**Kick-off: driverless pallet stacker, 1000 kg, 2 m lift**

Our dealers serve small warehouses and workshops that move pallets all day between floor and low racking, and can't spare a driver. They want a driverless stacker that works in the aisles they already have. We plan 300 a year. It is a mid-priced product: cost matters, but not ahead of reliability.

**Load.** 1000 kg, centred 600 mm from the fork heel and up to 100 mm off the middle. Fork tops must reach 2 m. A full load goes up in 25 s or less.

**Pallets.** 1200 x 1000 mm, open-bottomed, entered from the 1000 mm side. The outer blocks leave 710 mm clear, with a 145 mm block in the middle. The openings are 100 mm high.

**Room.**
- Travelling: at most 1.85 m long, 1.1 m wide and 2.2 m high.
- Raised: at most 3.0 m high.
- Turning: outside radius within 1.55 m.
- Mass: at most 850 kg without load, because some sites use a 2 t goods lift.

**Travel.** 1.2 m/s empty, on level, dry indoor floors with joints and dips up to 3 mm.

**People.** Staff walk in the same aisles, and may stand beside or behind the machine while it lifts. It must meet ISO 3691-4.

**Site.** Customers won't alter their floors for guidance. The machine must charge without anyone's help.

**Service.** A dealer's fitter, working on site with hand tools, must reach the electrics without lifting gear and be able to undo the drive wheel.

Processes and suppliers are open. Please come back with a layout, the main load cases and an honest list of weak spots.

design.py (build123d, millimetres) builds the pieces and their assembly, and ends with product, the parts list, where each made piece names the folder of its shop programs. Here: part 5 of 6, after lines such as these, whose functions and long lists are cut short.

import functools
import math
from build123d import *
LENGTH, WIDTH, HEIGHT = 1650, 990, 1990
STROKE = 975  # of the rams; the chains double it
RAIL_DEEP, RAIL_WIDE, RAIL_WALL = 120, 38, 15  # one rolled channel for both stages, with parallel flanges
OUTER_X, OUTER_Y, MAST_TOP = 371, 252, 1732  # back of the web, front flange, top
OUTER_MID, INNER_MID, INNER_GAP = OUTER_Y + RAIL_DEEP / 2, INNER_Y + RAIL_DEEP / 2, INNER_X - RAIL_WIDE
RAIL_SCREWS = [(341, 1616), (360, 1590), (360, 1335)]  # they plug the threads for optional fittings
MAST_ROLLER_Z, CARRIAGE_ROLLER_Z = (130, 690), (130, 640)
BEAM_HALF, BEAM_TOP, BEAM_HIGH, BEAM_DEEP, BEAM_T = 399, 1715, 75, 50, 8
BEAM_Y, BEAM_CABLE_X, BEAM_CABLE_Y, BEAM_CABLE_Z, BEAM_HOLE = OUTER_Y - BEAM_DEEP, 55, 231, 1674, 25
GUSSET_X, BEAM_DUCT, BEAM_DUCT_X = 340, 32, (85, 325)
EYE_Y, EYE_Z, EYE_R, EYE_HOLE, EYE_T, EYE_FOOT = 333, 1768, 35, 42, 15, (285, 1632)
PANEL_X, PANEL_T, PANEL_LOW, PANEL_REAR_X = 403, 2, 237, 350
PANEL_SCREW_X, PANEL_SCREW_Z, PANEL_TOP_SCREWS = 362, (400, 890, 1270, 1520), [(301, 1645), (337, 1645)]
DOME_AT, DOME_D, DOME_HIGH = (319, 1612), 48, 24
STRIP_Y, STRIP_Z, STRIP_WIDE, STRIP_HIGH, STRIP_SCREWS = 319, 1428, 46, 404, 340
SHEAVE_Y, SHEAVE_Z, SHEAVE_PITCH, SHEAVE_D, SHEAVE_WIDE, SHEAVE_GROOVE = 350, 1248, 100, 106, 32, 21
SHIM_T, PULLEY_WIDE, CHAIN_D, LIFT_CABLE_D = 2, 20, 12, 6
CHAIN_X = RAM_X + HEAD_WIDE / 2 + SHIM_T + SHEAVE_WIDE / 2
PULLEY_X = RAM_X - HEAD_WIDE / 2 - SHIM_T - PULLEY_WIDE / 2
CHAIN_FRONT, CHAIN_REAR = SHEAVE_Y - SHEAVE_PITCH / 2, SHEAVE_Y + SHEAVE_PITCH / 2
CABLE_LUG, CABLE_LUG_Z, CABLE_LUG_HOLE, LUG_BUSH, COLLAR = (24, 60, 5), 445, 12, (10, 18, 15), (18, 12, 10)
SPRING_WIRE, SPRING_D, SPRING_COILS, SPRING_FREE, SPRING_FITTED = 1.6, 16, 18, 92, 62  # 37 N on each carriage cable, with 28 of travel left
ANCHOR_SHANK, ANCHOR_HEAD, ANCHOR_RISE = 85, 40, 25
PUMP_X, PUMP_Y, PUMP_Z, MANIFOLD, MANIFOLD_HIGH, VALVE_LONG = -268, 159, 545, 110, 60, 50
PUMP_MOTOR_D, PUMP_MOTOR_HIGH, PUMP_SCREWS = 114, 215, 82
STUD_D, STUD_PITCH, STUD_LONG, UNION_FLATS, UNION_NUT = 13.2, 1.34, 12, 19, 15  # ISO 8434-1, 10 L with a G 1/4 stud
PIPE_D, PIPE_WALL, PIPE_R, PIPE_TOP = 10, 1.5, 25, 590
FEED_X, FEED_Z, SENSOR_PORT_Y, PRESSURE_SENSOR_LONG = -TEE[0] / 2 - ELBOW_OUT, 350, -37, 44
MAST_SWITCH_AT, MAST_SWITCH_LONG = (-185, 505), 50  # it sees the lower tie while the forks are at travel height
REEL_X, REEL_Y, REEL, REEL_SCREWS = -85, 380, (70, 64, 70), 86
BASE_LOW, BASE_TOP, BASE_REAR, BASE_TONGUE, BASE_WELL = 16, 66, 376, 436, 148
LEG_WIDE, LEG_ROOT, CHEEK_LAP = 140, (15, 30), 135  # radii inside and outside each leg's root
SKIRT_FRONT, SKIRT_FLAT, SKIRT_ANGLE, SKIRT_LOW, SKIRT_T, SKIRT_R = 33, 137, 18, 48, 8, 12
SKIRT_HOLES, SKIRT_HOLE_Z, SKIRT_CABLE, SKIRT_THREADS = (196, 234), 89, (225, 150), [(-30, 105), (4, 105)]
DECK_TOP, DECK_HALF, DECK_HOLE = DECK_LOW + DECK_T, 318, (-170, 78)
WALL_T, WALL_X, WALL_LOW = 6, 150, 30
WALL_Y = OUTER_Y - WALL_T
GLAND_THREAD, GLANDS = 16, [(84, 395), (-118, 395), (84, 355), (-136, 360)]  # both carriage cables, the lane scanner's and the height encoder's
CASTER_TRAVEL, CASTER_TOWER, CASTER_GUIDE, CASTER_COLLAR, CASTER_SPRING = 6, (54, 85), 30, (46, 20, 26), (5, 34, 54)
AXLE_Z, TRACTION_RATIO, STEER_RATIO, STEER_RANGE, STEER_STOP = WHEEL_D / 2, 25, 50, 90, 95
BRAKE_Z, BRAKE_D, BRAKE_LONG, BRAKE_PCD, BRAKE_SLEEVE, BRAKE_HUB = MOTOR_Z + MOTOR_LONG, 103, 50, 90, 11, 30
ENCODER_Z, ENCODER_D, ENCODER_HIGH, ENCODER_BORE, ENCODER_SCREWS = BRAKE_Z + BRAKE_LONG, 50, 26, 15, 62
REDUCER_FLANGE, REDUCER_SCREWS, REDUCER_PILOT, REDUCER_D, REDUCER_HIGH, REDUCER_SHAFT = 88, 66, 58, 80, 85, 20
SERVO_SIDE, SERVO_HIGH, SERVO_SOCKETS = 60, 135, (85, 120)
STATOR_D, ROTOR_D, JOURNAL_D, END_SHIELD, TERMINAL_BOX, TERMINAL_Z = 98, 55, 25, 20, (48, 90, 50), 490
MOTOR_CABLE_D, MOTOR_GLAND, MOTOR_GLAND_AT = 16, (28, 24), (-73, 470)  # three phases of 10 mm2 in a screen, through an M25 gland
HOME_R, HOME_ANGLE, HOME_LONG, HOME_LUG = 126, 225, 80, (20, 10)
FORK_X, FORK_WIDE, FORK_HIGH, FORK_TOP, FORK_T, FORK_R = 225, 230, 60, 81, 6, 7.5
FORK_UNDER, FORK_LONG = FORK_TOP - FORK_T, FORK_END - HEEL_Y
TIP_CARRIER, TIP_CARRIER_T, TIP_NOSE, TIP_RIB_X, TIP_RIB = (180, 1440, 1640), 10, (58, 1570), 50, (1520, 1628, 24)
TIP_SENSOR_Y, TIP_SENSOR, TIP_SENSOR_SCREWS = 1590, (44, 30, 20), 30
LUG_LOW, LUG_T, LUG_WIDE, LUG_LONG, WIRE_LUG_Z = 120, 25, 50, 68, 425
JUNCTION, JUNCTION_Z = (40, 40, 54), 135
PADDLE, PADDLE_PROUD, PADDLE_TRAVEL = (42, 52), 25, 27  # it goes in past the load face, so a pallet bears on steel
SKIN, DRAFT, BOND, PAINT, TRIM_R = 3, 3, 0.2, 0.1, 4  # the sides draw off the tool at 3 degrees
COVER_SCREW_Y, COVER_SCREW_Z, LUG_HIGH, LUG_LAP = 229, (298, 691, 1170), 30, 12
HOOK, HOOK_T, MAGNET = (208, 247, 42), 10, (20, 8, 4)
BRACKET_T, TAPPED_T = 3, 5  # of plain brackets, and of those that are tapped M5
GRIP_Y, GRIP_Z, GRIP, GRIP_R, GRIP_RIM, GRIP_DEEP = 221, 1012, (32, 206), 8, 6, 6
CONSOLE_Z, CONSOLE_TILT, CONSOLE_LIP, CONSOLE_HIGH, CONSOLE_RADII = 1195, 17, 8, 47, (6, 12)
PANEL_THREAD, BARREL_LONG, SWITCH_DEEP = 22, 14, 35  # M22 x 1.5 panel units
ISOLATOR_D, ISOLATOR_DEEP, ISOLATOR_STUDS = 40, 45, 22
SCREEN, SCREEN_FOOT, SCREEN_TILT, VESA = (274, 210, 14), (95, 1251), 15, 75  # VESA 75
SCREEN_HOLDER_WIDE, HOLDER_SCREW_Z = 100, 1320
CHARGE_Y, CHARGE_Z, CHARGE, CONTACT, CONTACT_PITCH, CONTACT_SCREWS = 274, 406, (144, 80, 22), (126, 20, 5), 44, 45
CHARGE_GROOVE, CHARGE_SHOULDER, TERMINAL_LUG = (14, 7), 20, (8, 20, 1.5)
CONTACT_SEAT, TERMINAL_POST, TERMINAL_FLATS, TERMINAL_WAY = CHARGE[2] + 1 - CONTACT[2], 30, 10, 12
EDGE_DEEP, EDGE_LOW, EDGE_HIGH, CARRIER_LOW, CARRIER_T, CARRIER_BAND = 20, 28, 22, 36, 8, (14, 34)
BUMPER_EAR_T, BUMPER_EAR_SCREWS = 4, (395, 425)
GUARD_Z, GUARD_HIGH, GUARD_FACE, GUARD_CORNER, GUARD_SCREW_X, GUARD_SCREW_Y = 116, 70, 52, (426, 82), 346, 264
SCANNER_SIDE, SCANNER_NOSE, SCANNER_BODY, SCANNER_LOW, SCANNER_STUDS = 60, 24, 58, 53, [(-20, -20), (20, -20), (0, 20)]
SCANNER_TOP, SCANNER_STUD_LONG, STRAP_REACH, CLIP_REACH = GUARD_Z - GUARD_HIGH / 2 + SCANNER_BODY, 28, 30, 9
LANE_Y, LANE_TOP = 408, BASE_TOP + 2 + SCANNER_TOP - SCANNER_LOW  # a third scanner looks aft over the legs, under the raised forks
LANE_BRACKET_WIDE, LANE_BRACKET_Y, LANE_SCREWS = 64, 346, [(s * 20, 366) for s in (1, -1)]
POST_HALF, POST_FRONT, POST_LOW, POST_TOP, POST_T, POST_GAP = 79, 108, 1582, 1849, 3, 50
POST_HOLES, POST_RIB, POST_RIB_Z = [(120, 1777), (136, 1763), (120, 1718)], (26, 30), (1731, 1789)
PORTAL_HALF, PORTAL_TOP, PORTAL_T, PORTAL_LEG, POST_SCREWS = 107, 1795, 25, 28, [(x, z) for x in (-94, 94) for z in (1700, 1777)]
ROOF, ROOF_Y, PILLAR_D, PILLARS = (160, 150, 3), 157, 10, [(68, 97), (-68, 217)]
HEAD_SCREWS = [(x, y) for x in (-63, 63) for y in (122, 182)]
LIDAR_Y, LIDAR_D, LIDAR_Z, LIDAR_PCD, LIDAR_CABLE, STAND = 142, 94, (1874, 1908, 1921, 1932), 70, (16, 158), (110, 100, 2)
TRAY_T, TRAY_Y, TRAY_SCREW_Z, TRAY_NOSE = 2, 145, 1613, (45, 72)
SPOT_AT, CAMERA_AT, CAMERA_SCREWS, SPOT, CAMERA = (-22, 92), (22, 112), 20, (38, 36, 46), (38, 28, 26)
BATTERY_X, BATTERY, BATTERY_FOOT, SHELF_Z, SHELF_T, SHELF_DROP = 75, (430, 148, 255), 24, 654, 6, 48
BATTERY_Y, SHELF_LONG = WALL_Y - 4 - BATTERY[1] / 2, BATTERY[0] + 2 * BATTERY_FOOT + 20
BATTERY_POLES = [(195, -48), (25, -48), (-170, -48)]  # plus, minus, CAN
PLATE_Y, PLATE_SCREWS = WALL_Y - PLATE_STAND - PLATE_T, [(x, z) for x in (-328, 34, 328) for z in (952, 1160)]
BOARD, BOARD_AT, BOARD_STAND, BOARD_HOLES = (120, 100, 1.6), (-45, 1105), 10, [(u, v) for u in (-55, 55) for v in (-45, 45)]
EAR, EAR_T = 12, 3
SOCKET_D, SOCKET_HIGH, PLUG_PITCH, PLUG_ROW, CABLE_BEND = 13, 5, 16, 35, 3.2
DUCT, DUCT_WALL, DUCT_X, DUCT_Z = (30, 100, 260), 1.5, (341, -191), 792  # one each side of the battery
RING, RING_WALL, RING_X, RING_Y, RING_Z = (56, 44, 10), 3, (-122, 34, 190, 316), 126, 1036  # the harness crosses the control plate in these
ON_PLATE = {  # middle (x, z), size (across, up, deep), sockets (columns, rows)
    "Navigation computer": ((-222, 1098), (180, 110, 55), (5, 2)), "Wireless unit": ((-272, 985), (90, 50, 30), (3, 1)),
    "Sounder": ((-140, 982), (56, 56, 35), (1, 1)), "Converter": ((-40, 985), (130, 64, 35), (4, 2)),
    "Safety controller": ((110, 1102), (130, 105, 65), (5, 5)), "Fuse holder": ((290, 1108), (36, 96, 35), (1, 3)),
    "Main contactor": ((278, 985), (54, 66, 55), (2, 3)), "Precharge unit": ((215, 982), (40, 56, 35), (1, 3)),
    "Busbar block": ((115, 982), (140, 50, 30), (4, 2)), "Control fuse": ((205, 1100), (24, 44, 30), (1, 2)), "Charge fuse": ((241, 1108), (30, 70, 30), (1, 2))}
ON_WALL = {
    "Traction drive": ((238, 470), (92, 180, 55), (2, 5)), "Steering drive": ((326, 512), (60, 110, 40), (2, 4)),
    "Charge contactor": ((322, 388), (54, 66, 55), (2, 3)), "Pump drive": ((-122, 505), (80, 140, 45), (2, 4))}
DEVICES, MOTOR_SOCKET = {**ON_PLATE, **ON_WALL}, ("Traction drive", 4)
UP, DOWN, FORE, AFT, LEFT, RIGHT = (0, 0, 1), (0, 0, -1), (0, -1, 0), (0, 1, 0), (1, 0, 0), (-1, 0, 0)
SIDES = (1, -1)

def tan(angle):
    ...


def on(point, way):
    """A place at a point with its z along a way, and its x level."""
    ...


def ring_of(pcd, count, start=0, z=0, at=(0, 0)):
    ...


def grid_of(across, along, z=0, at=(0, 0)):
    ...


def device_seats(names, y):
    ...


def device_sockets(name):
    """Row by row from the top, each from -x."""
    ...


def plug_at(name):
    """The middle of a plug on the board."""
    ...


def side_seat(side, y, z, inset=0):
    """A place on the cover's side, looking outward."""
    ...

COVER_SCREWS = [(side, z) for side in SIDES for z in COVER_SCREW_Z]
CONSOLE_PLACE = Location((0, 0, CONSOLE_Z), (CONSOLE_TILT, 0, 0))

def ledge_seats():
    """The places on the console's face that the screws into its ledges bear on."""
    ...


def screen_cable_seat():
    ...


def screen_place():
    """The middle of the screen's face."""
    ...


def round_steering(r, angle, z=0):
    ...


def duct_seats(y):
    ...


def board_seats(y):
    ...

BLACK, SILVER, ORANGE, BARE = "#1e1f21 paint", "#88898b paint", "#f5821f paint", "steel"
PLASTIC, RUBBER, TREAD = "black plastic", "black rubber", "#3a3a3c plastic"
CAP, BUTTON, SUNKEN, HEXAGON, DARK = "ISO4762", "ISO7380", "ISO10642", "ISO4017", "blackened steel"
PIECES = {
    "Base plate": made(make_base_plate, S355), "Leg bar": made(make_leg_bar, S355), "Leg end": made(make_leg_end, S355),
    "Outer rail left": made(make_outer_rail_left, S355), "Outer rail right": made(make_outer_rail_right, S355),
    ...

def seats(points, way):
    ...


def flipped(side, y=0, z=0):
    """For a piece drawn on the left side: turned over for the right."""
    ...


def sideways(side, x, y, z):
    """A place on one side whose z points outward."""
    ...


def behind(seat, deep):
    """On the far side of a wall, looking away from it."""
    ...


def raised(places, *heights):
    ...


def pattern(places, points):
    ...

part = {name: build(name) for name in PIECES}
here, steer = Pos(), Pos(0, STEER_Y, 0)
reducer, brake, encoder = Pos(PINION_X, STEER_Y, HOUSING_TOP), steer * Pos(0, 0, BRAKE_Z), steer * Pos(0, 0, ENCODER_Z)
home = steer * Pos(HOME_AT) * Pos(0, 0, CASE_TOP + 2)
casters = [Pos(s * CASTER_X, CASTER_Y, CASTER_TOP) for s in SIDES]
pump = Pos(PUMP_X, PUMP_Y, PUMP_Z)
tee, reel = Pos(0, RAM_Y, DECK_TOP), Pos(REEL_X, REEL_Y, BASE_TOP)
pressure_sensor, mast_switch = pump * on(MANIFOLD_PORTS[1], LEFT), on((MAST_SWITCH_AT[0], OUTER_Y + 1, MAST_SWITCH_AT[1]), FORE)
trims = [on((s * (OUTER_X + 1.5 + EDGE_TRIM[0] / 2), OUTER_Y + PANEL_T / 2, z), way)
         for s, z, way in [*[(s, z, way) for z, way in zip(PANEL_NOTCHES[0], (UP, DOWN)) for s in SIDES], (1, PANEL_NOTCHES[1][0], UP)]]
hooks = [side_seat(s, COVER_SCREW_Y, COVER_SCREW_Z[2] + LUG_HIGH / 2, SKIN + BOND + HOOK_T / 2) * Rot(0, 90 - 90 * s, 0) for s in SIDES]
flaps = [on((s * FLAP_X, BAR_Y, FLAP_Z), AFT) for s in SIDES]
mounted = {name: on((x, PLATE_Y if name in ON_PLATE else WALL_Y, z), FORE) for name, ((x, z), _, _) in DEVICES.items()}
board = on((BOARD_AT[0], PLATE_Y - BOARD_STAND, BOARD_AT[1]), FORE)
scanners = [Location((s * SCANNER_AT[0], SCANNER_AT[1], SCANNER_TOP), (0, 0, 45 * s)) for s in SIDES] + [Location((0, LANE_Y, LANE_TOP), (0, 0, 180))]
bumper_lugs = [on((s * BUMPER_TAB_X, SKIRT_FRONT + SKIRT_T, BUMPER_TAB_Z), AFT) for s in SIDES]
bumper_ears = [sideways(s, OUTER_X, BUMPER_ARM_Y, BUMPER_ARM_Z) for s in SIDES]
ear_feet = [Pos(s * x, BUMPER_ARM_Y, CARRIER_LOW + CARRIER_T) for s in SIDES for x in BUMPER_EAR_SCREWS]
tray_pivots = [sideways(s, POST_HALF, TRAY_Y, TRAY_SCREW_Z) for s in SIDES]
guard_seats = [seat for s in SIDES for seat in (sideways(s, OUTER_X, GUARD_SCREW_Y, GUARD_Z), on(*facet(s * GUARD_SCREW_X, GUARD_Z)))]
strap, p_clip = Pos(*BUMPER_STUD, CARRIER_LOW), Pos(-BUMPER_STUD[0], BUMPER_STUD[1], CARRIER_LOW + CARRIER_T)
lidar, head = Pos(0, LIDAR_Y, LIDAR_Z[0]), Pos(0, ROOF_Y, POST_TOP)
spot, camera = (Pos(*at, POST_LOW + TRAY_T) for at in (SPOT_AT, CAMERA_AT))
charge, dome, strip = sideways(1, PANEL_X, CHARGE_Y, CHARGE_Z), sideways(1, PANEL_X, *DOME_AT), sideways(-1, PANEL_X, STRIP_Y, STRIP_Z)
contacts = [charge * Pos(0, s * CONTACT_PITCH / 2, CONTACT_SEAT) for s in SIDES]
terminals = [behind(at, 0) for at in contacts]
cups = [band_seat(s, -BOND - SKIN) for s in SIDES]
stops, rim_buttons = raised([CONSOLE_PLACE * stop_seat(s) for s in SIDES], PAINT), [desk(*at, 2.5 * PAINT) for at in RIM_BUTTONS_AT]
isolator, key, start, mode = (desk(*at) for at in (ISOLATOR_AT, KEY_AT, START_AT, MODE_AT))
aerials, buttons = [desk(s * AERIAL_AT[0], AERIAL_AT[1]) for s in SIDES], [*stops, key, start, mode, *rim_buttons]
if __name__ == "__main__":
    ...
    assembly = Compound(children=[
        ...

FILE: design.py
        mounted["Charge fuse"] * part["Charge fuse"],  # Charge fuse-1
        mounted["Busbar block"] * part["Busbar block"],  # Busbar block-1
        mounted["Control fuse"] * part["Control fuse"],  # Control fuse-1
        mounted["Traction drive"] * part["Traction drive"],  # Traction drive-1
        mounted["Steering drive"] * part["Steering drive"],  # Steering drive-1
        mounted["Charge contactor"] * part["Charge contactor"],  # Charge contactor-1
        mounted["Pump drive"] * part["Pump drive"],  # Pump drive-1
        *[at * part["Device screw"] for at in seats(device_seats(ON_PLATE, PLATE_Y - EAR_T) + device_seats(ON_WALL, WALL_Y - EAR_T), FORE)],  # Device screw
        *[on((x, WALL_Y, DUCT_Z), FORE) * part["Duct"] for x in DUCT_X],  # Duct
        *[at * part["Duct screw"] for at in seats(duct_seats(WALL_Y - EAR_T), FORE)],  # Duct screw
        *[on((x, PLATE_Y, RING_Z), FORE) * part["Harness ring"] for x in RING_X],  # Harness ring
        Pos(0, BEAM_Y + BEAM_T + BOND, BEAM_CABLE_Z) * part["Beam duct"],  # Beam duct-1
        *[at * part["Edge trim"] for at in trims],  # Edge trim
        on((FEED_X, WALL_Y, FEED_Z), FORE) * part["Wall grommet"],  # Wall grommet-1
        *[on((x, WALL_Y, z), FORE) * part["Cable gland"] for x, z in GLANDS],  # Cable gland
        *[sideways(s, OUTER_X, *SKIRT_CABLE) * part["Skirt grommet"] for s in SIDES],  # Skirt grommet
        *[at * part["Beam grommet"] for at in (on((BEAM_CABLE_X, BEAM_Y, BEAM_CABLE_Z), FORE), sideways(1, GUSSET_X + BEAM_T / 2, BEAM_CABLE_Y, BEAM_CABLE_Z))],  # Beam grommet
        CONSOLE_PLACE * screen_cable_seat() * part["Console grommet"],  # Console grommet-1
        board * part["IO board"],  # IO board-1
        *[at * part["Board standoff"] for at in seats(board_seats(PLATE_Y), FORE)],  # Board standoff
        *[at * part["Board screw"] for at in pattern([board], [(*p, BOARD[2]) for p in BOARD_HOLES])],  # Board screw
        here * part["Bumper carrier"],  # Bumper carrier-1
        *[at * part["Bumper lug"] for at in bumper_lugs],  # Bumper lug
        *[at * part["Bumper ear"] for at in bumper_ears],  # Bumper ear
        here * part["Safety edge"],  # Safety edge-1
        Pos(0, SKIRT_FRONT, 0) * part["Wheel hatch"],  # Wheel hatch-1
        *[behind(at, SKIRT_T + BRACKET_T) * part["Bumper screw"] for at in bumper_lugs],  # Bumper screw
        *[at * part["Ear screw"] for at in raised(ear_feet + bumper_ears, BUMPER_EAR_T)],  # Ear screw
        strap * part["Earth strap"],  # Earth strap-1
        p_clip * part["P-clip"],  # P-clip-1
        *[at * part["Stud screw"] for at in (strap * Pos(0, 0, CARRIER_T), p_clip * Pos(0, 0, 1))],  # Stud screw
        *[at * part["Stud nut"] for at in (behind(strap, 1), behind(p_clip, CARRIER_T))],  # Stud nut
        *[flipped(s, z=GUARD_Z) * part["Scanner guard"] for s in SIDES],  # Scanner guard
        *[flipped(s, z=SCANNER_TOP + BRACKET_T / 2) * part["Scanner shelf"] for s in SIDES],  # Scanner shelf

        *[at * part["Guard screw"] for at in raised(guard_seats, BRACKET_T)],  # Guard screw
        here * part["Lane bracket"],  # Lane bracket-1
        *[Pos(*p, BASE_TOP + BRACKET_T) * part["Lane screw"] for p in LANE_SCREWS],  # Lane screw
        *[at * part["Scanner"] for at in scanners],  # Scanner
        *[at * part["Scanner nut"] for at in pattern(scanners, [(*p, BRACKET_T) for p in SCANNER_STUDS])],  # Scanner nut
        here * part["Post left"],  # Post left-1
        here * part["Post right"],  # Post right-1
        *[flipped(s, BEAM_Y - POST_T, z) * Pos(POST_HALF, 0, 0) * part["Post rib"] for s in SIDES for z in POST_RIB_Z],  # Post rib
        *[on((x, BEAM_Y - POST_T, z), FORE) * part["Post screw"] for x, z in POST_SCREWS],  # Post screw
        head * part["Head plate"],  # Head plate-1
        *[Pos(*p, POST_TOP + TAPPED_T) * part["Pillar"] for p in PILLARS],  # Pillar
        Pos(0, ROOF_Y, HEIGHT - ROOF[2]) * part["Roof"],  # Roof-1
        lidar * part["Lidar stand"],  # Lidar stand-1
        *[on((*p, POST_TOP - POST_T), DOWN) * part["Head screw"] for p in HEAD_SCREWS],  # Head screw
        lidar * part["Lidar base"],  # Lidar base-1
        lidar * part["Lidar window"],  # Lidar window-1
        lidar * part["Lidar cap"],  # Lidar cap-1
        Pos(0, 0, POST_LOW) * part["Camera tray"],  # Camera tray-1
        spot * part["Spot lamp"],  # Spot lamp-1
        camera * part["Camera"],  # Camera-1
        *[behind(at, STAND[2]) * part["Lidar screw"] for at in pattern([lidar], ring_of(LIDAR_PCD, 3, 90))],  # Lidar screw
        *[behind(at, TRAY_T) * part["Camera screw"] for at in pattern([spot, camera], ring_of(CAMERA_SCREWS, 2))],  # Camera screw
        *[at * part["Tray screw"] for at in tray_pivots],  # Tray screw
        *[behind(at, POST_T + TRAY_T) * part["Tray nut"] for at in tray_pivots],  # Tray nut
        here * part["Side panel left"],  # Side panel left-1
        here * part["Side panel right"],  # Side panel right-1
        *[sideways(s, OUTER_X + EYE_T, *p) * part["Panel standoff"] for s in SIDES for p in PANEL_TOP_SCREWS],  # Panel standoff
        *[sideways(s, PANEL_X, *p) * part["Panel top screw"] for s in SIDES for p in PANEL_TOP_SCREWS],  # Panel top screw
        *[on((s * PANEL_SCREW_X, OUTER_Y + RAIL_DEEP + PANEL_T, z), AFT) * part["Panel screw"] for s in SIDES for z in PANEL_SCREW_Z],  # Panel screw
        *[on((s * x, OUTER_Y, z), FORE) * part["Rail screw"] for s in SIDES for x, z in RAIL_SCREWS],  # Rail screw
        dome * part["Dome lamp"],  # Dome lamp-1
        behind(dome, PANEL_T) * part["Dome nut"],  # Dome nut-1
        strip * part["Light strip"],  # Light strip-1
        *[behind(at, PANEL_T) * part["Strip screw"] for at in pattern([strip], ring_of(STRIP_SCREWS, 2, 90))],  # Strip screw
        charge * part["Charge block"],  # Charge block-1
        *[at * part["Contact strip"] for at in contacts],  # Contact strip
        *[at * part["Contact screw"] for at in pattern(contacts, ring_of(2 * CONTACT_SCREWS, 2, z=CONTACT[2]))],  # Contact screw
        *[at * part["Terminal screw"] for at in raised(contacts, CONTACT[2])],  # Terminal screw
        *[at * part["Terminal post"] for at in terminals],  # Terminal post
        *[at * part["Terminal lug"] for at in raised(terminals, TERMINAL_POST)],  # Terminal lug
        *[at * part["Terminal nut"] for at in raised(terminals, TERMINAL_POST + TERMINAL_LUG[2])],  # Terminal nut
        charge * Pos(CONTACT_SCREWS, 0, CHARGE[2] - CHARGE_GROOVE[1]) * part["Charge screw"],  # Charge screw-1
        charge * Pos(-CONTACT_SCREWS, 0, CHARGE[2] - CHARGE_GROOVE[1] - CHARGE_SHOULDER) * part["Shoulder screw"],  # Shoulder screw-1
        behind(charge * Pos(CONTACT_SCREWS, 0, 0), PANEL_T) * part["Charge nut"],  # Charge nut-1
        here * part["Cover"],  # Cover-1
        *[side_seat(s, GRIP_Y, GRIP_Z, SKIN + BOND) * part["Grip"] for s in SIDES],  # Grip
        *[at * part["Cover hook"] for at in hooks],  # Cover hook
        *[at * on((HOOK[1] - COVER_SCREW_Y, HOOK[2] / 2 + 4, 0), LEFT) * part["Cover magnet"] for at in hooks],  # Cover magnet
        here * part["Band"],  # Band-1
        *[side_seat(s, COVER_SCREW_Y, z) * part["Cover screw"] for s, z in COVER_SCREWS],  # Cover screw
        *[at * part["Band cup"] for at in cups],  # Band cup
        *[at * part["Band screw"] for at in raised(cups, 1)],  # Band screw
        CONSOLE_PLACE * part["Console"],  # Console-1
        *[CONSOLE_PLACE * at * part["Console screw"] for at in ledge_seats()],  # Console screw
        here * part["Screen holder"],  # Screen holder-1
        *[on((s * VESA / 2, OUTER_Y, HOLDER_SCREW_Z), AFT) * part["Holder screw"] for s in SIDES],  # Holder screw
        screen_place() * part["Screen case"],  # Screen case-1
        screen_place() * part["Screen glass"],  # Screen glass-1
        *[behind(at, SCREEN[2] + TAPPED_T) * part["Screen screw"] for at in pattern([screen_place()], grid_of(VESA, VESA))],  # Screen screw
        *[at * part["Stop body"] for at in stops],  # Stop body
        *[at * part["Stop head"] for at in stops],  # Stop head
        isolator * part["Isolator"],  # Isolator-1
        isolator * part["Isolator nut"],  # Isolator nut-1
        key * part["Key switch"],  # Key switch-1
        start * part["Start button"],  # Start button-1
        mode * part["Mode button"],  # Mode button-1
        *[at * part["Rim bezel"] for at in rim_buttons],  # Rim bezel
        *[at * part["Rim button"] for at in rim_buttons],  # Rim button
        *[behind(at, SKIN + PAINT * (3.5 if at in rim_buttons else at in stops)) * part["Button nut"] for at in buttons],  # Button nut
        *[at * part["Aerial"] for at in aerials],  # Aerial
        *[behind(at, SKIN) * part["Aerial nut"] for at in aerials],  # Aerial nut
    ])

    placed = {}
    for child in assembly.children:
        placed.setdefault(child.label, []).append(child.location)

    def every(*names):
        return [f"{name}-{k + 1}" for name in names for k in range(len(placed[name]))]

    def share(k, of, *names):
        """The k-th of so many equal lots of each piece's copies."""
        return [copy for name in names for copy in every(name)[k * len(placed[name]) // of:(k + 1) * len(placed[name]) // of]]

    def place_of(copy):
        name, number = copy.rsplit("-", 1)
        return placed[name][int(number) - 1]

    def axis_of(copy, sign=1):
        return [round(sign * c, 4) for c in Plane(place_of(copy)).z_dir]

    # What moves, and how

    HANDS = ("left", "right")
    ROLLER_PARTS = ("Roller stub", "Roller shim", "Roller inner ring", "Roller clip", "Roller cradle", "Cradle pin", "Side axle")
    MAST_WELDMENT = every("Inner rail left", "Inner rail right", "Lower tie", "Crosshead", "Top tie", "Mast cap", "Ram head", "Chain keeper")
    CARRIAGE_WELDMENT = every("Carriage bar", "Backrest", "Roller plate", "Chain lug", "Wire lug", "Fork", "Fork doubler", "Conduit", "Tip carrier", "Tip rib", "Hatch frame")
    bodies = {
        "frame": every("Base plate"),
        "steering": every("Slew inner ring", "Ring gear", "Gearbox screw", "Gearbox case"),
        "drive wheel": every("Gearbox output", "Wheel hub", "Drive tyre", "Wheel bolt"),
        "traction rotor": every("Motor rotor", "Gearbox input", "Brake disc", "Encoder hub", "Encoder set screw"),
        "pinion": every("Steering shaft", "Pinion", "Pinion washer", "Pinion screw"),
        "steering rotor": every("Steering rotor"),
        "inner mast": MAST_WELDMENT + share(0, 2, *ROLLER_PARTS) + share(1, 2, "Buffer")
        + every("Ram", "Ram bolt", "Sheave pin", "Sheave pin clip", "Pulley washer", "Sheave bearing inner ring", "Sheave spacer"),
        "carriage": CARRIAGE_WELDMENT + share(1, 2, *ROLLER_PARTS, "Chain anchor", "Anchor nut", "Anchor lock nut")
        + every("Fork tip", "Heel hatch", "Fork screw", "Tip sensor", "Tip sensor screw", "Pallet switch", "Junction box", "Carriage screw"),
        **{f"{hand} paddle": share(k, 2, "Pallet paddle") for k, hand in enumerate(HANDS)},
        **{f"{hand} caster slider": share(k, 2, "Caster slider") for k, hand in enumerate(HANDS)}}

    def hinge(body, parent, copies, **words):
        """A body that turns about the z of its first copy."""
        bodies.setdefault(body, copies)
        return {"name": body, "type": "hinge", "on": parent, "moves": body, "at": list(place_of(copies[0]).position), "axis": axis_of(copies[0]), **words}

    joints = [
        hinge("steering", "frame", every("Slew inner ring"), range=[-STEER_STOP, STEER_STOP]),  # the controller keeps within STEER_RANGE
        hinge("drive wheel", "steering", every("Gearbox output")),
        hinge("gearbox shaft", "steering", every("Gearbox shaft")),
        hinge("traction rotor", "steering", every("Brake disc")),  # counted from the gearbox: the controller takes the steering angle off the motor's
        hinge("pinion", "frame", every("Steering shaft")),
        hinge("steering rotor", "frame", every("Steering rotor")),
        {"name": "mast", "type": "slide", "on": "frame", "moves": "inner mast", "at": [0, OUTER_MID, MAST_ROLLER_Z[1]], "axis": UP, "range": [0, STROKE]},
        {"name": "carriage", "type": "slide", "on": "inner mast", "moves": "carriage", "at": [0, INNER_MID, CARRIAGE_ROLLER_Z[1]], "axis": UP, "range": [0, STROKE]},
        *[hinge(f"roller {k + 1}", "inner mast" if k < 4 else "carriage", share(k, 8, "Roller outer ring")) for k in range(8)],
        *[hinge(f"side roller {k + 1}", "inner mast" if k < 4 else "carriage", share(k, 8, "Side roller")) for k in range(8)],
        *[{"name": f"{hand} paddle", "type": "slide", "on": "carriage", "moves": f"{hand} paddle", "at": list(at.position), "axis": FORE, "range": [0, PADDLE_TRAVEL]} for hand, at in zip(HANDS, flaps)],
        *[hinge(f"{hand} sheave", "inner mast", share(k, 2, "Sheave", "Sheave bearing outer ring")) for k, hand in enumerate(HANDS)],
        *[hinge(f"{hand} pulley", "inner mast", share(k, 2, "Cable pulley")) for k, hand in enumerate(HANDS)],
        *[hinge(f"load wheel {k + 1}", "frame", share(k, 4, "Load hub", "Load tyre", "Wheel bearing outer ring")) for k in range(4)],
        *[{"name": f"{hand} caster travel", "type": "slide", "on": "frame", "moves": f"{hand} caster slider", "at": list(at.position), "axis": UP, "range": [-CASTER_TRAVEL, CASTER_TRAVEL]}
          for hand, at in zip(HANDS, casters)],  # a castor drops only where the floor falls away under it
        *[hinge(f"{hand} caster", f"{hand} caster slider", share(k, 2, "Caster fork")) for k, hand in enumerate(HANDS)],
        *[hinge(f"{hand} caster wheels", f"{hand} caster", share(k, 2, "Caster wheels")) for k, hand in enumerate(HANDS)]]

    def spring(copy, fitted, foot):
        """Its top is seated on the frame."""
        return {"copy": copy, "from": ["frame", list((place_of(copy) * Pos(0, 0, fitted)).position)], "to": [foot, list(place_of(copy).position)]}

    def joined(kind, copies, hosts):
        """Each copy to the host that has its place in the row."""
        return [[copy, hosts[k * len(hosts) // len(copies)], kind] for k, copy in enumerate(copies)]

    def welded(names, *hosts):
        return [pair for name in names for host in hosts for pair in joined("weld", *sorted((every(name), host), key=len, reverse=True))]

    outer_rails, inner_rails = every("Outer rail left", "Outer rail right"), every("Inner rail left", "Inner rail right")
    joins = [
        *welded(["Leg bar", "Lower wall", "Skirt", "Wheel guard"], every("Base plate")), *welded(["Leg end"], every("Leg bar")),
        *welded(["Base plate", "Skirt", "Lower wall", "Bulkhead", "Apron", "Cross tie", "Top beam", "Beam gusset", "Lifting eye", "Rubbing strip"], outer_rails),
        *welded(["Lower wall", "Caster shelf", "Drive plate", "Apron", "Skirt lug"], every("Skirt")), *welded(["Caster shelf", "Drive plate", "Wheel guard"], every("Lower wall")),
        *welded(["Drive plate", "Lower wall", "Band arm", "Console ledge", "Stop rest", "Cover lug", "Charge lug", "Cable lug"], every("Bulkhead")),
        *welded(["Gear wall"], every("Gear floor")), *welded(["Bumper lug"], every("Bumper carrier")), *welded(["Beam cap", "Beam gusset", "Portal"], every("Top beam")),
        *welded(["Lower tie", "Crosshead", "Top tie", "Mast cap"], inner_rails), *welded(["Ram head"], every("Crosshead")), *welded(["Top tie"], every("Mast cap")),
        *welded(["Chain keeper"], every("Ram head")), *welded(["Tip rib"], every("Tip carrier")),
        *joined("weld", every("Roller stub"), inner_rails + every("Roller plate")),
        *welded(["Backrest", "Roller plate", "Chain lug", "Fork", "Fork doubler"], every("Carriage bar")), *welded(["Roller plate", "Wire lug"], every("Backrest")),
        *welded(["Fork doubler", "Conduit", "Tip carrier", "Hatch frame"], every("Fork")),
        *welded(["Scanner shelf"], every("Scanner guard")), *welded(["Pillar", "Lidar stand"], every("Head plate")), *welded(["Pillar"], every("Roof")),
        *welded(["Post rib"], every("Post left", "Post right")),
        *joined("press", every("Wheel bearing outer ring"), every("Load hub")), *joined("press", every("Sheave bearing outer ring"), every("Sheave")),
        *joined("press", every("Lug bush"), every("Cable lug")), *joined("press", every("Steering stop"), every("Drive housing")),
        *joined("press", every("Cradle pin"), every("Roller stub")), *joined("press", every("Cradle pin"), every("Roller cradle")),
        *joined("glue", every("Grip", "Band", "Cover hook"), every("Cover")), *joined("glue", every("Cover magnet"), every("Cover hook")),
        ["Safety edge-1", "Bumper carrier-1", "glue"], ["Beam duct-1", "Top beam-1", "glue"],
        *[[trim, f"Side panel {HANDS[k % 2]}-1", "clamp"] for k, trim in enumerate(every("Edge trim"))],
        *joined("crimp", every("Union"), every("Ram pipe")), *joined("crimp", every("Elbow"), every("Ram pipe") + 2 * every("Feed pipe"))]  # cutting rings

    # Order of assembly

    def put(copies, way, travel):
        return [{"put": every(copies) if isinstance(copies, str) else copies, "from": way, "travel": travel}]

    def axial(copies, travel, sign=1):
        """Each copy comes in along its own z."""
        lots = {}
        for copy in every(copies) if isinstance(copies, str) else copies:
            lots.setdefault(tuple(axis_of(copy, sign)), []).append(copy)
        return [step for way, lot in lots.items() for step in put(lot, way, travel)]

    def screws(*names):
        return [step for name in names for step in axial(name, PIECES[name][0].args[2] + 5)]

    def outward(name, travel):
        return [step for k, s in enumerate(SIDES) for step in put(share(k, 2, name), (s, 0, 0), travel)]

    def group(name, steps, way=None, travel=0):
        return [{"group": name, "steps": steps}, *(put(["@" + name], way, travel) if way else [])]

    def first(*names):
        return [{"put": every(*names)}]

    def rollers(k):
        lot = lambda *names: share(k, 2, *names)
        cradle_steps = lambda n: [{"put": share(n, 8, "Roller cradle")}, *put(share(n, 8, "Side roller"), axis_of(f"Roller cradle-{n + 1}"), 25), *axial(share(n, 8, "Side axle"), 35)]
        return [*axial(lot("Roller stub"), 20), *axial(lot("Roller inner ring", "Roller outer ring"), 25), *axial(lot("Roller clip"), 10), *axial(lot("Cradle pin"), 35), *axial(lot("Roller shim"), 35),
                *[step for n in range(4 * k, 4 * k + 4) for step in group(f"cradle {n + 1}", cradle_steps(n), axis_of(f"Roller cradle-{n + 1}"), 35)]]

    def anchor_steps(k):
        return [*group(f"anchors {k + 1}", [{"put": share(k, 2, "Chain anchor")}, *put(share(k, 2, "Anchor lock nut"), DOWN, 75)], UP, 70), *put(share(k, 2, "Anchor nut"), DOWN, 45)]

    def two_bearings(name, k, of, housing, between):
        """A wheel or sheave with a bearing pressed in from each side."""
        rings = lambda n: share(2 * k + n, 2 * of, f"{name} inner ring", f"{name} outer ring")
        return [{"put": housing}, *axial(rings(0), 20, -1), *axial([between], 70), *axial(rings(1), 20)]

    chassis = [
        *first("Base plate"), *put("Leg bar", UP, 70), *put("Leg end", UP, 60), *put(outer_rails, UP, 20), *put("Lower wall", FORE, 20),
        *put("Caster shelf", FORE, 20), *put("Skirt", FORE, 260), *put("Drive plate", FORE, 360), *put("Bulkhead", FORE, 250), *outward("Apron", 20),
        *put("Cross tie", FORE, 20), *put("Beam gusset", FORE, 20), *put("Top beam", FORE, 60), *outward("Beam cap", 20), *put("Portal", UP, 20), *outward("Lifting eye", 20),
        *put(every("Cover lug", "Skirt lug", "Charge lug"), FORE, 250), *put("Band arm", FORE, 30), *put(every("Console ledge", "Stop rest"), FORE, 30),
        *put("Cable lug", AFT, 20), *outward("Rubbing strip", 20), *put("Wheel guard", AFT, 120),
        *axial(every("Wall grommet", "Skirt grommet", "Beam grommet", "Cable gland"), 15), *put("Beam duct", DOWN, 60)]
    running_gear = [
        *[step for k in range(4) for step in group(f"load wheel {k + 1}", two_bearings("Wheel bearing", k, 4, share(k, 4, "Load hub", "Load tyre"), f"Wheel sleeve-{k + 1}"), UP, 80)],
        *[step for k in range(2) for step in put(every("Wheel spacer")[k::2], UP, 60)], *put(share(0, 4, "Wheel shim") + share(2, 4, "Wheel shim"), UP, 60), *axial("Wheel pin", 200),
        *axial(share(1, 4, "Wheel shim"), 10, -1), *axial(share(3, 4, "Wheel shim"), 10), *axial(every("Wheel pin clip")[::2], 10, -1), *axial(every("Wheel pin clip")[1::2], 10),
        *[step for k, hand in enumerate(HANDS) for step in group(f"{hand} castor", [
            {"put": share(k, 2, "Caster plate", "Caster slider", "Caster spring", "Caster fork", "Caster wheels")},
            *[step for shim in every("Caster shim")[k::2] for step in put([shim], (-SIDES[k], 0, 0), 110)]], DOWN, 200)], *axial("Caster screw", 130)]
    drive_unit = [  # built on the bench, and raised into the chassis as one
        *group("drive unit", [
            *first("Drive housing"), *put("Steering stop", DOWN, 20), *axial("Grease nipple", 15), *put(every("Slew inner ring", "Slew outer ring"), DOWN, 30), *screws("Slew screw"),
            *put(every("Steering reducer", "Steering shaft", "Steering motor", "Steering rotor"), UP, 80), *axial("Reducer screw", 250),
            *put("Pinion", DOWN, 50), *put("Pinion washer", DOWN, 10), *screws("Pinion screw"), *put("Home switch", UP, 70), *put("Home nut", DOWN, 45), *put("Floor standoff", DOWN, 15),
            *group("wheel drive", [*first("Gearbox case", "Gearbox input", "Gearbox shaft", "Gearbox output"), *put(every("Wheel hub", "Drive tyre"), RIGHT, 140), *screws("Wheel bolt"),
                                   *put("Ring gear", UP, 80)], DOWN, 90), *axial("Gearbox screw", 90),
            *[step for k, way in enumerate((AFT, FORE)) for step in group(f"gear case {k + 1}", [{"put": share(k, 2, "Gear floor")}, *put(share(k, 2, "Gear wall"), UP, 20)], way, 150)],
            *screws("Floor screw"),
            *group("traction motor", [*first("Motor housing", "Motor stator", "Motor rotor"), *put(every("Brake body", "Brake disc"), UP, 100), *screws("Brake screw"),
                                      *put(every("Encoder case", "Encoder hub"), UP, 45), *screws("Encoder screw", "Encoder set screw")], UP, 60), *axial("Motor screw", 300)], DOWN, 620),
        *screws("Housing screw")]
    carriage = [
        *first("Carriage bar"), *put("Backrest", UP, 20), *put("Roller plate", FORE, 20), *put("Chain lug", FORE, 20), *put("Wire lug", FORE, 20), *put("Fork", AFT, 20),
        *put("Conduit", DOWN, 60), *put("Fork doubler", DOWN, 60), *put(every("Tip carrier", "Hatch frame"), DOWN, 70), *put("Tip rib", DOWN, 30),
        *rollers(1), *anchor_steps(1),
        *put(every("Fork tip", "Heel hatch"), UP, 15), *screws("Fork screw"), *put("Tip sensor", DOWN, 20), *screws("Tip sensor screw"),
        *[step for k in range(2) for step in put(share(k, 2, "Pallet switch", "Pallet paddle"), FORE, 70)], *axial("Junction box", 20), *screws("Carriage screw")]
    mast = [
        {"put": inner_rails}, *put(every("Lower tie", "Crosshead", "Top tie"), FORE, 30), *put("Mast cap", UP, 20), *put("Ram head", AFT, 130), *put("Chain keeper", UP, 20),
        *rollers(0), *put(share(1, 2, "Buffer"), DOWN, 15),
        *[step for k, hand in enumerate(HANDS) for step in group(f"{hand} sheave", two_bearings("Sheave bearing", k, 2, share(k, 2, "Sheave"), f"Sheave spacer-{2 * k + 1}"), AFT, 110)],
        *put(["Sheave spacer-2", "Sheave spacer-4", *share(2, 3, "Sheave spacer")], AFT, 90), *put("Cable pulley", AFT, 110), *axial("Sheave pin", 125, -1), *axial("Pulley washer", 12, -1),
        *axial(every("Sheave pin clip")[::2], 10, -1), *axial(every("Sheave pin clip")[1::2], 10), *group("carriage", carriage, DOWN, 700)]
    lift = [
        *[step for k in range(2) for step in put(share(k, 2, "Barrel", "Ram"), UP, 280)], *screws("Barrel screw"), *put(share(0, 2, "Buffer"), UP, 15), *anchor_steps(0),
        *group("tee", [*first("Tee block"), *axial("Union", 20), *axial(["Elbow-3"], 20)], UP, 60), *screws("Tee screw"), *axial(share(0, 2, "Elbow"), 20), *put("Ram pipe", UP, 60),
        *put("Feed pipe", FORE, 320), *axial("Mast switch", 20), *axial("Mast switch nut", 55),
        *put("Cable spring", AFT, 90), *put("Lug bush", UP, 20), {"put": every("Cable collar"), "path": [[0, 0, -COLLAR[2] - 1], [0, 90, 0]]},
        *put("Height encoder", UP, 20), *screws("Reel screw"),
        *group("lane scanner", [*first("Lane bracket"), {"put": share(2, 3, "Scanner"), "path": [[0, 0, -SCANNER_STUD_LONG - 2], [0, 80, 0]]}, *put(share(2, 3, "Scanner nut"), UP, 35)], AFT, 120),
        *screws("Lane screw"), *group("mast", mast, UP, MAST_TOP), {"put": every("Ram bolt"), "path": [[0, 0, 130], [0, 200, 0]]}, *axial("Pump standoff", 15),
        *group("power unit", [*first("Manifold", "Tank", "Pump motor"), *axial(["Elbow-4"], 20), *axial("Pressure sensor", 20), *put("Pump plate", AFT, 20), *screws("Manifold screw")]),
        {"put": ["@power unit"], "path": [[0, 0, UNION_NUT + 3], [0, -30, 0], [-PIPE_D, 0, 0], [0, -220, 0]]}, *screws("Mount screw")]  # it is lowered on to the feed pipe
    on_plate = len(device_seats(ON_PLATE, 0))
    electrics = [
        *put(every(*ON_WALL), UP, 200), *put(every("Device screw")[on_plate:], FORE, 15), *put("Battery shelf", FORE, 200), *screws("Shelf screw"), *put("Battery", FORE, 200), *screws("Battery screw"),
        *put("Duct", FORE, 120), *screws("Duct screw"),
        *axial("Plate standoff", 15), *group("control plate", [
            *first("Control plate"), *put(every(*ON_PLATE), FORE, 20), *put(every("Device screw")[:on_plate], FORE, 15), *axial("Board standoff", 12), *put("IO board", FORE, 20),
            *screws("Board screw"), *axial("Harness ring", 15)], FORE, 200),
        *screws("Plate screw")]
    sensors = [
        *group("bumper", [*first("Bumper carrier"), *put(every("Bumper lug", "Bumper ear"), UP, 20), *axial(every("Ear screw")[:len(ear_feet)], 20), *put("Safety edge", FORE, 300),
                          *put("P-clip", UP, 10), *screws("Stud screw"), *put("Earth strap", DOWN, 12), *axial("Stud nut", 12)], DOWN, 100),
        *put("Wheel hatch", FORE, 40), *screws("Bumper screw"), *axial(every("Ear screw")[len(ear_feet):], 20),
        *[step for k, s in enumerate(SIDES) for step in group(f"{HANDS[k]} scanner", [
            {"put": share(k, 2, "Scanner guard")}, *put(share(k, 2, "Scanner shelf"), UP, 30), *put(share(k, 3, "Scanner"), DOWN, 100), *put(share(k, 3, "Scanner nut"), UP, 35)], (s, -1, 0), 100)],
        *screws("Guard screw"),
        *group("sensor head", [
            *first("Head plate"), *put("Lidar stand", UP, 20), *put("Pillar", UP, 20), *put("Roof", UP, 20), *put(every("Lidar base", "Lidar window", "Lidar cap"), FORE, 130), *screws("Lidar screw"),
            *[step for k, hand in enumerate(HANDS) for step in group(f"{hand} post", [*first(f"Post {hand}"), *put(share(k, 2, "Post rib"), (SIDES[k], -1, 0), 30)], DOWN, 20)], *screws("Head screw"),
            *group("camera", [*first("Camera tray"), *put(every("Spot lamp", "Camera"), UP, 20), *screws("Camera screw")], DOWN, 60), *screws("Tray screw"), *axial("Tray nut", 10)], FORE, 60),
        *screws("Post screw")]
    desk_up = axis_of("Console-1")
    covers = [
        *screws("Rail screw"), *axial("Panel standoff", 15),
        *group("left panel", [
            *first("Side panel left"), *axial("Dome lamp", 20), *axial("Dome nut", 20),
            *group("charge block", [*first("Charge block"), *axial("Contact strip", 10), *screws("Contact screw", "Terminal screw"), *axial("Terminal post", 30)], LEFT, 35),
            *screws("Charge screw"), *axial("Charge nut", 12), *axial("Terminal lug", 12), *axial("Terminal nut", 12)], LEFT, 70),
        *group("right panel", [*first("Side panel right"), *axial("Light strip", 20), *screws("Strip screw")], RIGHT, 70), *screws("Panel screw", "Panel top screw"),
        *[{"put": [trim], "path": [[0, 0, 8 * axis_of(trim)[2]], [0, -20, 0], [0, 0, -40]]} for trim in every("Edge trim")],
        *group("console", [
            *first("Console"), *[step for k in range(2) for step in axial(share(k, 2, "Stop body", "Stop head"), 45)], *axial(every("Key switch", "Start button", "Mode button", "Aerial"), 45),
            *[step for k in range(3) for step in axial(share(k, 3, "Rim bezel", "Rim button"), 45)], *axial("Button nut", 40), *axial("Aerial nut", 15),
            *axial("Isolator", 60, -1), *axial("Isolator nut", 50), *axial("Console grommet", 10)], desk_up, 80),
        *screws("Console screw"), *group("screen", [*first("Screen case", "Screen glass"), *put("Screen holder", AFT, 30), *axial("Screen screw", 15)], desk_up, 100), *axial("Holder screw", 200),
        *group("cover", [*first("Cover"), *axial("Grip", 20, -1), *put("Cover hook", AFT, 60), *put("Cover magnet", AFT, 20), *put("Band", FORE, 170)]),  # last on, and first off for service
        {"put": ["@cover"], "path": [[0, -60, -60 * tan(CONSOLE_TILT)], [0, -300, 0]]}, *screws("Cover screw"), *axial("Shoulder screw", 35), *axial("Band cup", 10), *screws("Band screw")]

    # Cables, chains and hoses

    def cable(d, finish, *route):
        """Straight runs between corners, rounded to over three diameters; a body's name holds for the corners after it."""
        body, corners = "frame", []
        for item in route:
            if isinstance(item, str):
                body = item
            else:
                corners.append((body, Vector(item)))
        ways = [(b - a).normalized() for (_, a), (_, b) in zip(corners, corners[1:])]
        through = [(*corners[0], ways[0])]
        for (owner, corner), before, after in zip(corners[1:], ways, ways[1:]):
            reach = CABLE_BEND * d * tan(before.get_angle(after) / 2)
            through += [(owner, corner - before * reach, before), (owner, corner + after * reach, after)]
        through.append((*corners[-1], ways[-1]))
        return {"d": d, "finish": finish, "through": [[owner, list(at), list(way)] for owner, at, way in through]}

    def leaving(place, long):
        return [place.position, (place * Pos(0, 0, long)).position]

    def out_of(name, k, lane):
        """From a device's socket forward to the plane that its cable runs in."""
        at = (mounted[name] * Pos(*device_sockets(name)[k], DEVICES[name][1][2] + SOCKET_HIGH)).position
        return [at, (at.X, lane, at.Z)]

    def into(name, k, lane):
        return out_of(name, k, lane)[::-1]

    def plug(name, lane):
        at = (board * Pos(*plug_at(name), BOARD[2])).position
        return [(at.X, lane, at.Z), at]

    def pole(k, up_to):
        x, y = BATTERY_X + BATTERY_POLES[k][0], BATTERY_Y + BATTERY_POLES[k][1]
        return [(x, y, SHELF_Z + BATTERY[2] + 2 * SOCKET_HIGH), (x, y, up_to)]

    def rings(start, end, y, z):
        """Across the control plate, through the harness rings between two x."""
        return [(start, y, z), (end, y, z)]

    def down_duct(k, x, y, top, low):
        return [(DUCT_X[k] + x, y, top), (DUCT_X[k] + x, y, low)]

    def up_duct(k, x, y, low, top):
        return down_duct(k, x, y, top, low)[::-1]

    def through_gland(k, front, rear):
        return [(GLANDS[k][0], y, GLANDS[k][1]) for y in (front, rear)]

    def up_spring(side):
        """From the foot of its slack loop into the collar under its spring."""
        return [(side * PULLEY_X, CHAIN_FRONT, z) for z in (DECK_TOP + LIFT_CABLE_D, CABLE_LUG_Z - SPRING_FITTED - COLLAR[1] / 2)]

    def over_mast(line, x, end):
        """Carries a cable on over a sheave or pulley and down to the carriage."""
        line["through"] += [["inner mast", [x, CHAIN_FRONT, SHEAVE_Z], UP], ["inner mast", [x, SHEAVE_Y, SHEAVE_Z + SHEAVE_PITCH / 2], AFT],
                            ["inner mast", [x, CHAIN_REAR, SHEAVE_Z], DOWN], ["carriage", [x, CHAIN_REAR, end], DOWN]]
        return line

    def from_head(x, y, z, down_x, down_y, out_z):
        """Through the top beam and its duct, down inside the left panel, and out through its notch."""
        return [(x, y - 56, z), (x, y, z), (down_x, y, z), (down_x, down_y, z), (down_x, down_y, out_z), (down_x, 205, out_z)]

    def from_button(k, long):
        return leaving(behind(buttons[k], SWITCH_DEEP), long)

    def from_isolator(k, long):
        return leaving(behind(isolator * Pos(ring_of(ISOLATOR_STUDS, 2)[k]), SKIN + ISOLATOR_DEEP + SOCKET_HIGH), long)

    def from_strip(side, lane):
        x, z = PANEL_X + CONTACT_SEAT - TERMINAL_POST - TERMINAL_LUG[0] / 2, CHARGE_Z + side * CONTACT_PITCH / 2
        return [(x, CHARGE_Y - TERMINAL_LUG[1], z), (x, lane, z)]

    def scanner_back(k):
        return (scanners[k] * Pos(0, SCANNER_SIDE / 2, -10)).position

    def from_scanner(k, x):
        """Up behind the scanner's shelf and in through the skirt."""
        return [scanner_back(k), (SIDES[k] * (OUTER_X + 14), SKIRT_CABLE[0] - 3, SKIRT_CABLE[1]), (x, SKIRT_CABLE[0] + 5, SKIRT_CABLE[1])]

    def from_motor(r, angle, z, out):
        """Out of the side of the brake or the encoder."""
        return [(steer * Pos(round_steering(k, angle, z))).position for k in (r, r + out)]

    RED, BLUE, GREY, VIOLET, GREEN, YELLOW, AMBER = (f"{colour} rubber" for colour in ("red", "blue", "grey", "purple", "green", "yellow", "orange"))
    COMPUTER, SAFETY, BUSBAR, MAIN, CHARGER = "Navigation computer", "Safety controller", "Busbar block", "Main contactor", "Charge contactor"
    TRACTION, STEERING, PUMP = "Traction drive", "Steering drive", "Pump drive"
    anchor_top, pump_z = ANCHOR_RISE + ANCHOR_HEAD, MANIFOLD_HIGH / 2
    motor_gland = (steer * Pos(TERMINAL_BOX[0] / 2 + MOTOR_GLAND[1], *MOTOR_GLAND_AT)).position
    servo = [reducer * on((0, -SERVO_SIDE / 2 - SOCKET_HIGH, REDUCER_HIGH + z), FORE) for z in SERVO_SOCKETS]
    screen_hole = CONSOLE_PLACE * screen_cable_seat()
    fork_lane, tip_z = FORK_X - LEG_WIDE / 2 + 1, FORK_UNDER - TIP_CARRIER_T - TIP_SENSOR[2] / 2

    # 48 V, battery, 125 A: fuse, isolator on the console, main contactor and busbar block; from its fused ways to the traction drive (35 A, 100 A peak),
    #   the steering drive (12 A, 30 A peak) and the pump drive (65 A). The precharge unit lies across the contactor (2.3 A), which closes when the drives have 90 %.
    #   The traction motor stands still, so its screened cable of three times 10 mm2 and its brake and encoder leads never flex.
    # 48 V, charger, 40 A: both strips go to the two-pole charge contactor; plus runs on through a 50 A fuse to the main fuse, on the battery's side of the isolator,
    #   and minus to the busbar block. So the open isolator parts the truck from battery and charger alike: the converter stops, and the charge contactor falls out.
    #   The board closes it in the dock and reads its mirror contact; its coil returns through the safety controller. A flat battery takes a hand charger at its own socket.
    # 24 V, 10 A, converter behind isolator and control fuse, switched on by the key: computer (screen, lidar, camera and Wi-Fi hang on it), the logic of all three drives,
    #   safety controller (its sensors, brake 1 A, main contactor's coil) and I/O board (1.5 A: mode and rim buttons, lamps, sounder, precharge and charge coils).
    # Stop: both stop buttons, start button, edge, three scanners, tip sensors and pallet switches go to the safety controller. It takes the torque off all three drives,
    #   which also shuts the lowering valve on the pump drive, and opens both poles of the brake, whose coil falls in 30 ms against a 60 V clamp.
    #   A field or the edge leaves the contactors in; a stop button drops main and charge contactor too, and their mirror contacts must answer before a restart.
    # Speed: each motor's encoder goes to its drive and on to the safety controller, which also has the home switch, the height encoder and the mast switch.
    #   It picks the scanner fields by speed and turn, and holds the truck to 0.3 m/s (0.05 m to stop, laden) forks first or raised. The front scanners cover the whole nose.
    #   Where a field is shrunk to dock, and for the last 100 into a pallet, it holds 0.1 m/s: 8 to stop, within the edge's 14 and the 20 that a paddle goes on after switching.
    # Lift: the front scanners' fields stop it for anyone beside the mast, and the lane scanner's for anyone between or on the legs, or under the load.
    #   The carriage masks that scanner below 150 of lift. Lowering therefore halts there, above foot height, and goes on at 30 mm/s with the sounder on, once its field is clear.
    #   The pump drive reads the pressure sensor. It stops lifting at 143 bar (set while 1100 kg rise), and lowering when the pressure falls by 4 bar, as the forks meet something.
    # CAN: computer to board, battery, pump drive, and traction and steering drive in turn.
    cables = [
        *[over_mast(cable(CHAIN_D, DARK, (s * CHAIN_X, CHAIN_FRONT, DECK_TOP + anchor_top), (s * CHAIN_X, CHAIN_FRONT, DECK_TOP + 2 * anchor_top)), s * CHAIN_X, LUG_LOW + LUG_T + anchor_top)
          for s in SIDES],
        cable(1, BARE, (REEL_X, REEL_Y, BASE_TOP + REEL[2] + 10), "carriage", (REEL_X, REEL_Y, WIRE_LUG_Z + WALL_T)),  # draw wire
        # 48 V
        cable(9, RED, *pole(0, 1076), into("Fuse holder", 2, 0)[1]),
        cable(9, RED, *out_of("Fuse holder", 0, 159), *from_isolator(0, 25)[::-1]),
        cable(9, RED, *from_isolator(1, 25), (225, 150, 1110), (248, 150, 1041), into(MAIN, 0, 0)[1]),
        cable(9, RED, *out_of(MAIN, 2, 138), *into(BUSBAR, 3, 154)),
        cable(9, RUBBER, *pole(1, 954), into(BUSBAR, 1, 0)[1]),
        cable(9, AMBER, *out_of(BUSBAR, 4, 171), (-142, 150, 959), *down_duct(1, 7, 153, 935, 610), *into(PUMP, 0, 173)),
        cable(9, AMBER, *out_of(BUSBAR, 6, 174), (264, 144, 959), *down_duct(0, -7, 154, 935, 608), *into(TRACTION, 1, 157)),
        cable(6, AMBER, *out_of(BUSBAR, 5, 186), (117, 174, 964), *down_duct(0, -9, 174, 935, 585), *into(STEERING, 1, 186)),
        cable(4, RED, *out_of(MAIN, 4, 157), *into("Precharge unit", 2, 164)),
        cable(4, RED, *out_of("Precharge unit", 1, 178), *into(BUSBAR, 7, 182)),
        cable(4, RED, *out_of(MAIN, 3, 163), (276, 148, 1018), *into("Control fuse", 1, 188)),
        cable(4, RED, *out_of("Control fuse", 0, 189), (173, 157, 1049), (23, 169, 980), *into("Converter", 7, 186)),
        cable(4, RUBBER, *out_of(BUSBAR, 0, 185), *into("Converter", 3, 177)),
        # Charging
        cable(8, RED, *from_strip(1, 159), *into(CHARGER, 1, 159)),
        cable(8, RUBBER, *from_strip(-1, 159), *into(CHARGER, 5, 159)),
        cable(8, RED, *out_of(CHARGER, 0, 160), *up_duct(0, 2, 153, 587, 930), *into("Charge fuse", 0, 173)),
        cable(8, RED, *out_of("Charge fuse", 1, 150), *into("Fuse holder", 1, 150)),
        cable(8, RUBBER, *out_of(CHARGER, 4, 168), (308, 133, 430), *up_duct(0, -5, 165, 620, 930), (192, 138, 962), *into(BUSBAR, 2, 180)),
        # Motors, brake, encoders, valve
        cable(MOTOR_CABLE_D, AMBER, motor_gland, *into(*MOTOR_SOCKET, motor_gland.Y)),
        cable(5, GREEN, *from_motor(ENCODER_D / 2, 310, ENCODER_Z + 12, 60), (190, 135, 570), *into(TRACTION, 0, 160)),
        cable(4, BLUE, *from_motor(BRAKE_D / 2, 310, BRAKE_Z + 35, 40), (275, 126, 549), *up_duct(0, 11, 202, 593, 1016),
              *rings(322, 177, 143, 1055), *into(SAFETY, 19, 154)),
        cable(7, AMBER, *leaving(servo[0], 29), *into(STEERING, 4, 155)),
        cable(5, GREEN, *leaving(servo[1], 18), *into(STEERING, 2, 144)),
        cable(9, AMBER, *leaving(pump * Pos(0, 0, MANIFOLD_HIGH + PUMP_MOTOR_HIGH + SOCKET_HIGH), 96), *down_duct(1, 4, 171, 935, 607), *into(PUMP, 1, 164)),
        cable(4, BLUE, *leaving(pump * on((-MANIFOLD / 2 - VALVE_LONG, 20, pump_z), RIGHT), 15), (-385, 207, 609), (-205, 220, 608), (-149, 179, 537), *into(PUMP, 2, 187)),
        cable(4, GREY, *leaving(pressure_sensor * Pos(0, 0, PRESSURE_SENSOR_LONG), 8), *into(PUMP, 3, 189)),
        # 24 V
        cable(4, GREY, *from_button(2, 16), (-180, 168, 1130), *into("Converter", 0, 180)),
        cable(6, BLUE, *out_of("Converter", 4, 180), (-125, 140, 1038), *into(COMPUTER, 9, 160)),
        cable(6, BLUE, *out_of("Converter", 1, 170), *plug("Supply", 179)),
        cable(5, BLUE, *out_of("Converter", 2, 172), (19, 136, 1063), *into(SAFETY, 10, 145)),
        cable(4, BLUE, *out_of("Converter", 5, 186), (-72, 172, 968), *down_duct(1, 11, 178, 936, 614), *into(PUMP, 4, 182)),
        cable(4, BLUE, *out_of("Converter", 6, 170), *rings(19, 322, 128, 1055), *down_duct(0, -10, 190, 1009, 611), *into(TRACTION, 3, 169)),
        cable(4, BLUE, *out_of(TRACTION, 5, 161), *into(STEERING, 6, 180)),
        cable(4, BLUE, *out_of("Precharge unit", 0, 188), *rings(196, 28, 149, 1019), *plug("Precharge", 210)),
        cable(5, BLUE, *out_of(CHARGER, 3, 163), *up_duct(0, 10, 151, 585, 930), *rings(322, 28, 108, 1037), *plug("Charge coil", 210)),
        cable(4, BLUE, *out_of("Sounder", 0, 174), *plug("Sounder", 211)),
        cable(4, BLUE, *leaving(behind(strip * Pos(0, -100, 0), 0), 17), (-386, 290, 860), (-380, 238, 855), *rings(-128, -113, 151, 1046), *plug("Light strip", 210)),
        cable(4, BLUE, (dome * Pos(0, -PANEL_THREAD / 2, -11)).position, (382, DOME_AT[0], 840), (391, 202, 840), *rings(322, 28, 134, 1020), *plug("Dome lamp", 200)),
        cable(4, BLUE, *leaving(spot * on((0, SPOT[1] / 2, 8), AFT), 62), (51, 180, 1592), *from_head(54, 235, 1679, 388, 262, 845), *rings(322, 28, 139, 1020), *plug("Spot lamp", 200)),
        # Stop circuit
        cable(5, YELLOW, *from_button(0, 16), (201, 138, 1175), *into(SAFETY, 4, 149)),
        cable(5, YELLOW, *from_button(1, 16), (-200, 167, 1208), (56, 134, 1152), *into(SAFETY, 1, 153)),
        cable(4, YELLOW, *from_button(3, 16), (43, 142, 1154), *into(SAFETY, 0, 155)),
        cable(6, YELLOW, *from_scanner(0, 335), (325, 168, 309), (330, 160, 427), *up_duct(0, 10, 184, 604, 930), *rings(354, 184, 132, 1045), *into(SAFETY, 14, 148)),
        cable(6, YELLOW, *from_scanner(1, -335), (-295, 150, 240), *[(DECK_HOLE[0] - 4, DECK_HOLE[1] + 4, z) for z in (305, 535)], *up_duct(1, -1, 153, 646, 930),
              *rings(-128, 50, 135, 1053), *into(SAFETY, 15, 149)),
        cable(4, YELLOW, *[(p_clip * Pos(-CLIP_REACH, y, z)).position for y, z in ((-5, 3.25), (8, 3.25), (28, -11))], *[(DECK_HOLE[0] + 4, DECK_HOLE[1] - 4, z) for z in (70, 572)],
              *up_duct(1, -5, 192, 607, 930), *rings(-128, 40, 129, 1032), *into(SAFETY, 16, 152)),
        cable(5, YELLOW, *out_of(MAIN, 5, 160), *rings(200, 184, 113, 1026), *into(SAFETY, 18, 153)),
        cable(4, YELLOW, *out_of(SAFETY, 13, 151), *rings(183, 322, 139, 1044), *down_duct(0, 3, 214, 935, 585), *into(TRACTION, 2, 156)),
        cable(4, YELLOW, *out_of(SAFETY, 9, 141), *rings(174, 325, 132, 1039), *down_duct(0, 11, 197, 958, 620), *into(STEERING, 3, 179)),
        cable(4, YELLOW, *out_of(SAFETY, 5, 155), *rings(46, -136, 110, 1055), *down_duct(1, -9, 177, 976, 610), *into(PUMP, 6, 182)),
        cable(5, GREEN, *out_of(TRACTION, 6, 159), *up_duct(0, 4, 183, 613, 945), *rings(335, 184, 112, 1053), *into(SAFETY, 8, 152)),
        cable(5, GREEN, *out_of(STEERING, 0, 182), *up_duct(0, 10, 192, 645, 949), *rings(340, 181, 106, 1054), *into(SAFETY, 3, 150)),
        cable(6, YELLOW, scanner_back(2), (0, 357, LANE_TOP - 10), (99, 354, 119), *through_gland(2, 124, 394)[::-1], (286, 145, 329), *up_duct(0, 0, 198, 622, 944),
              *rings(334, 183, 135, 1027), *into(SAFETY, 17, 135)),
        cable(5, GREEN, *leaving(reel * Pos(-25, -16, REEL[2]), 60), *through_gland(3, 170, 364)[::-1], *up_duct(1, 3, 217, 625, 950), *rings(-128, 40, 135, 1030), *into(SAFETY, 20, 150)),
        cable(4, YELLOW, *out_of(CHARGER, 2, 171), (301, 131, 437), *up_duct(0, -11, 195, 591, 937), *rings(283, 184, 149, 1030), *into(SAFETY, 24, 150)),
        cable(4, GREY, *leaving(mast_switch * Pos(0, 0, MAST_SWITCH_LONG), 14), *up_duct(1, -11, 190, 606, 958), *rings(-128, 40, 118, 1055), *into(SAFETY, 11, 155)),
        cable(4, GREY, *leaving(home * Pos(0, 0, HOME_LONG), 10), (-121, 101, 457), *up_duct(1, -10, 157, 645, 931), *rings(-136, 40, 115, 1034), *into(SAFETY, 6, 143)),
        over_mast(cable(LIFT_CABLE_D, GREY, *out_of(SAFETY, 23, 143), *rings(184, 322, 139, 1035), *down_duct(0, 4, 177, 935, 601), (260, 109, 345),
              *through_gland(0, 126, 272), (117, 300, DECK_TOP + LIFT_CABLE_D), *up_spring(1)), PULLEY_X, JUNCTION_Z + JUNCTION[1] / 2),
        over_mast(cable(LIFT_CABLE_D, GREY, *out_of(SAFETY, 7, 145), *rings(41, -153, 111, 1028), *down_duct(1, -7, 186, 944, 644), *through_gland(1, 189, 274),
              (-110, 294, DECK_TOP + LIFT_CABLE_D), *up_spring(-1)), -PULLEY_X, JUNCTION_Z + JUNCTION[1] / 2),
        # Data
        cable(5, GREEN, *out_of(COMPUTER, 4, 155), (80, 133, 1141), *into(SAFETY, 2, 153)),
        cable(5, GREEN, *out_of(COMPUTER, 5, 150), *into("Wireless unit", 2, 182)),
        cable(6, GREEN, *[(*LIDAR_CABLE, z) for z in (LIDAR_Z[0], POST_TOP - 16)], (66, 170, 1815), *from_head(62, 229, 1673, 376, 269, 888), *rings(322, -128, 111, 1046),
              *into(COMPUTER, 8, 162)),
        cable(5, GREEN, *leaving(camera * on((0, CAMERA[1] / 2, 10), AFT), 26), (62, 165, 1598), *from_head(58, 233, 1667, 383, 266, 888), *rings(326, -139, 101, 1039),
              *into(COMPUTER, 3, 162)),
        cable(7, RUBBER, (screen_place() * Pos(90, 0, -SCREEN[2])).position, *[(screen_hole * Pos(0, 0, z)).position for z in (66, -45)], (-172, 136, 1155), *into(COMPUTER, 2, 156)),
        cable(3, RUBBER, *leaving(behind(aerials[0], 12), 18), (-240, 126, 1149), (-285, 133, 1125), (-285, 153, 1039), *into("Wireless unit", 1, 192)),
        cable(3, RUBBER, *leaving(behind(aerials[1], 12), 10), (-292, 155, 1135), (-303, 171, 1011), *into("Wireless unit", 0, 192)),
        cable(5, VIOLET, *out_of(COMPUTER, 1, 161), (-201, 138, 1131), *plug("CAN", 200)),
        cable(5, VIOLET, *pole(2, 935), *into(COMPUTER, 7, 152)),
        cable(5, VIOLET, *out_of(COMPUTER, 6, 156), *down_duct(1, -10, 151, 935, 625), *into(PUMP, 5, 145)),
        cable(5, VIOLET, *out_of(COMPUTER, 0, 160), *rings(-128, 327, 101, 1050), *down_duct(0, 5, 203, 990, 612), *into(TRACTION, 7, 165)),
        cable(5, VIOLET, *out_of(TRACTION, 9, 166), *into(STEERING, 7, 184)),
        # Buttons
        cable(4, GREY, *from_button(4, 23), *plug("Mode", 210)),
        cable(4, GREY, *from_button(5, 16), *plug("Rim left", 190)),
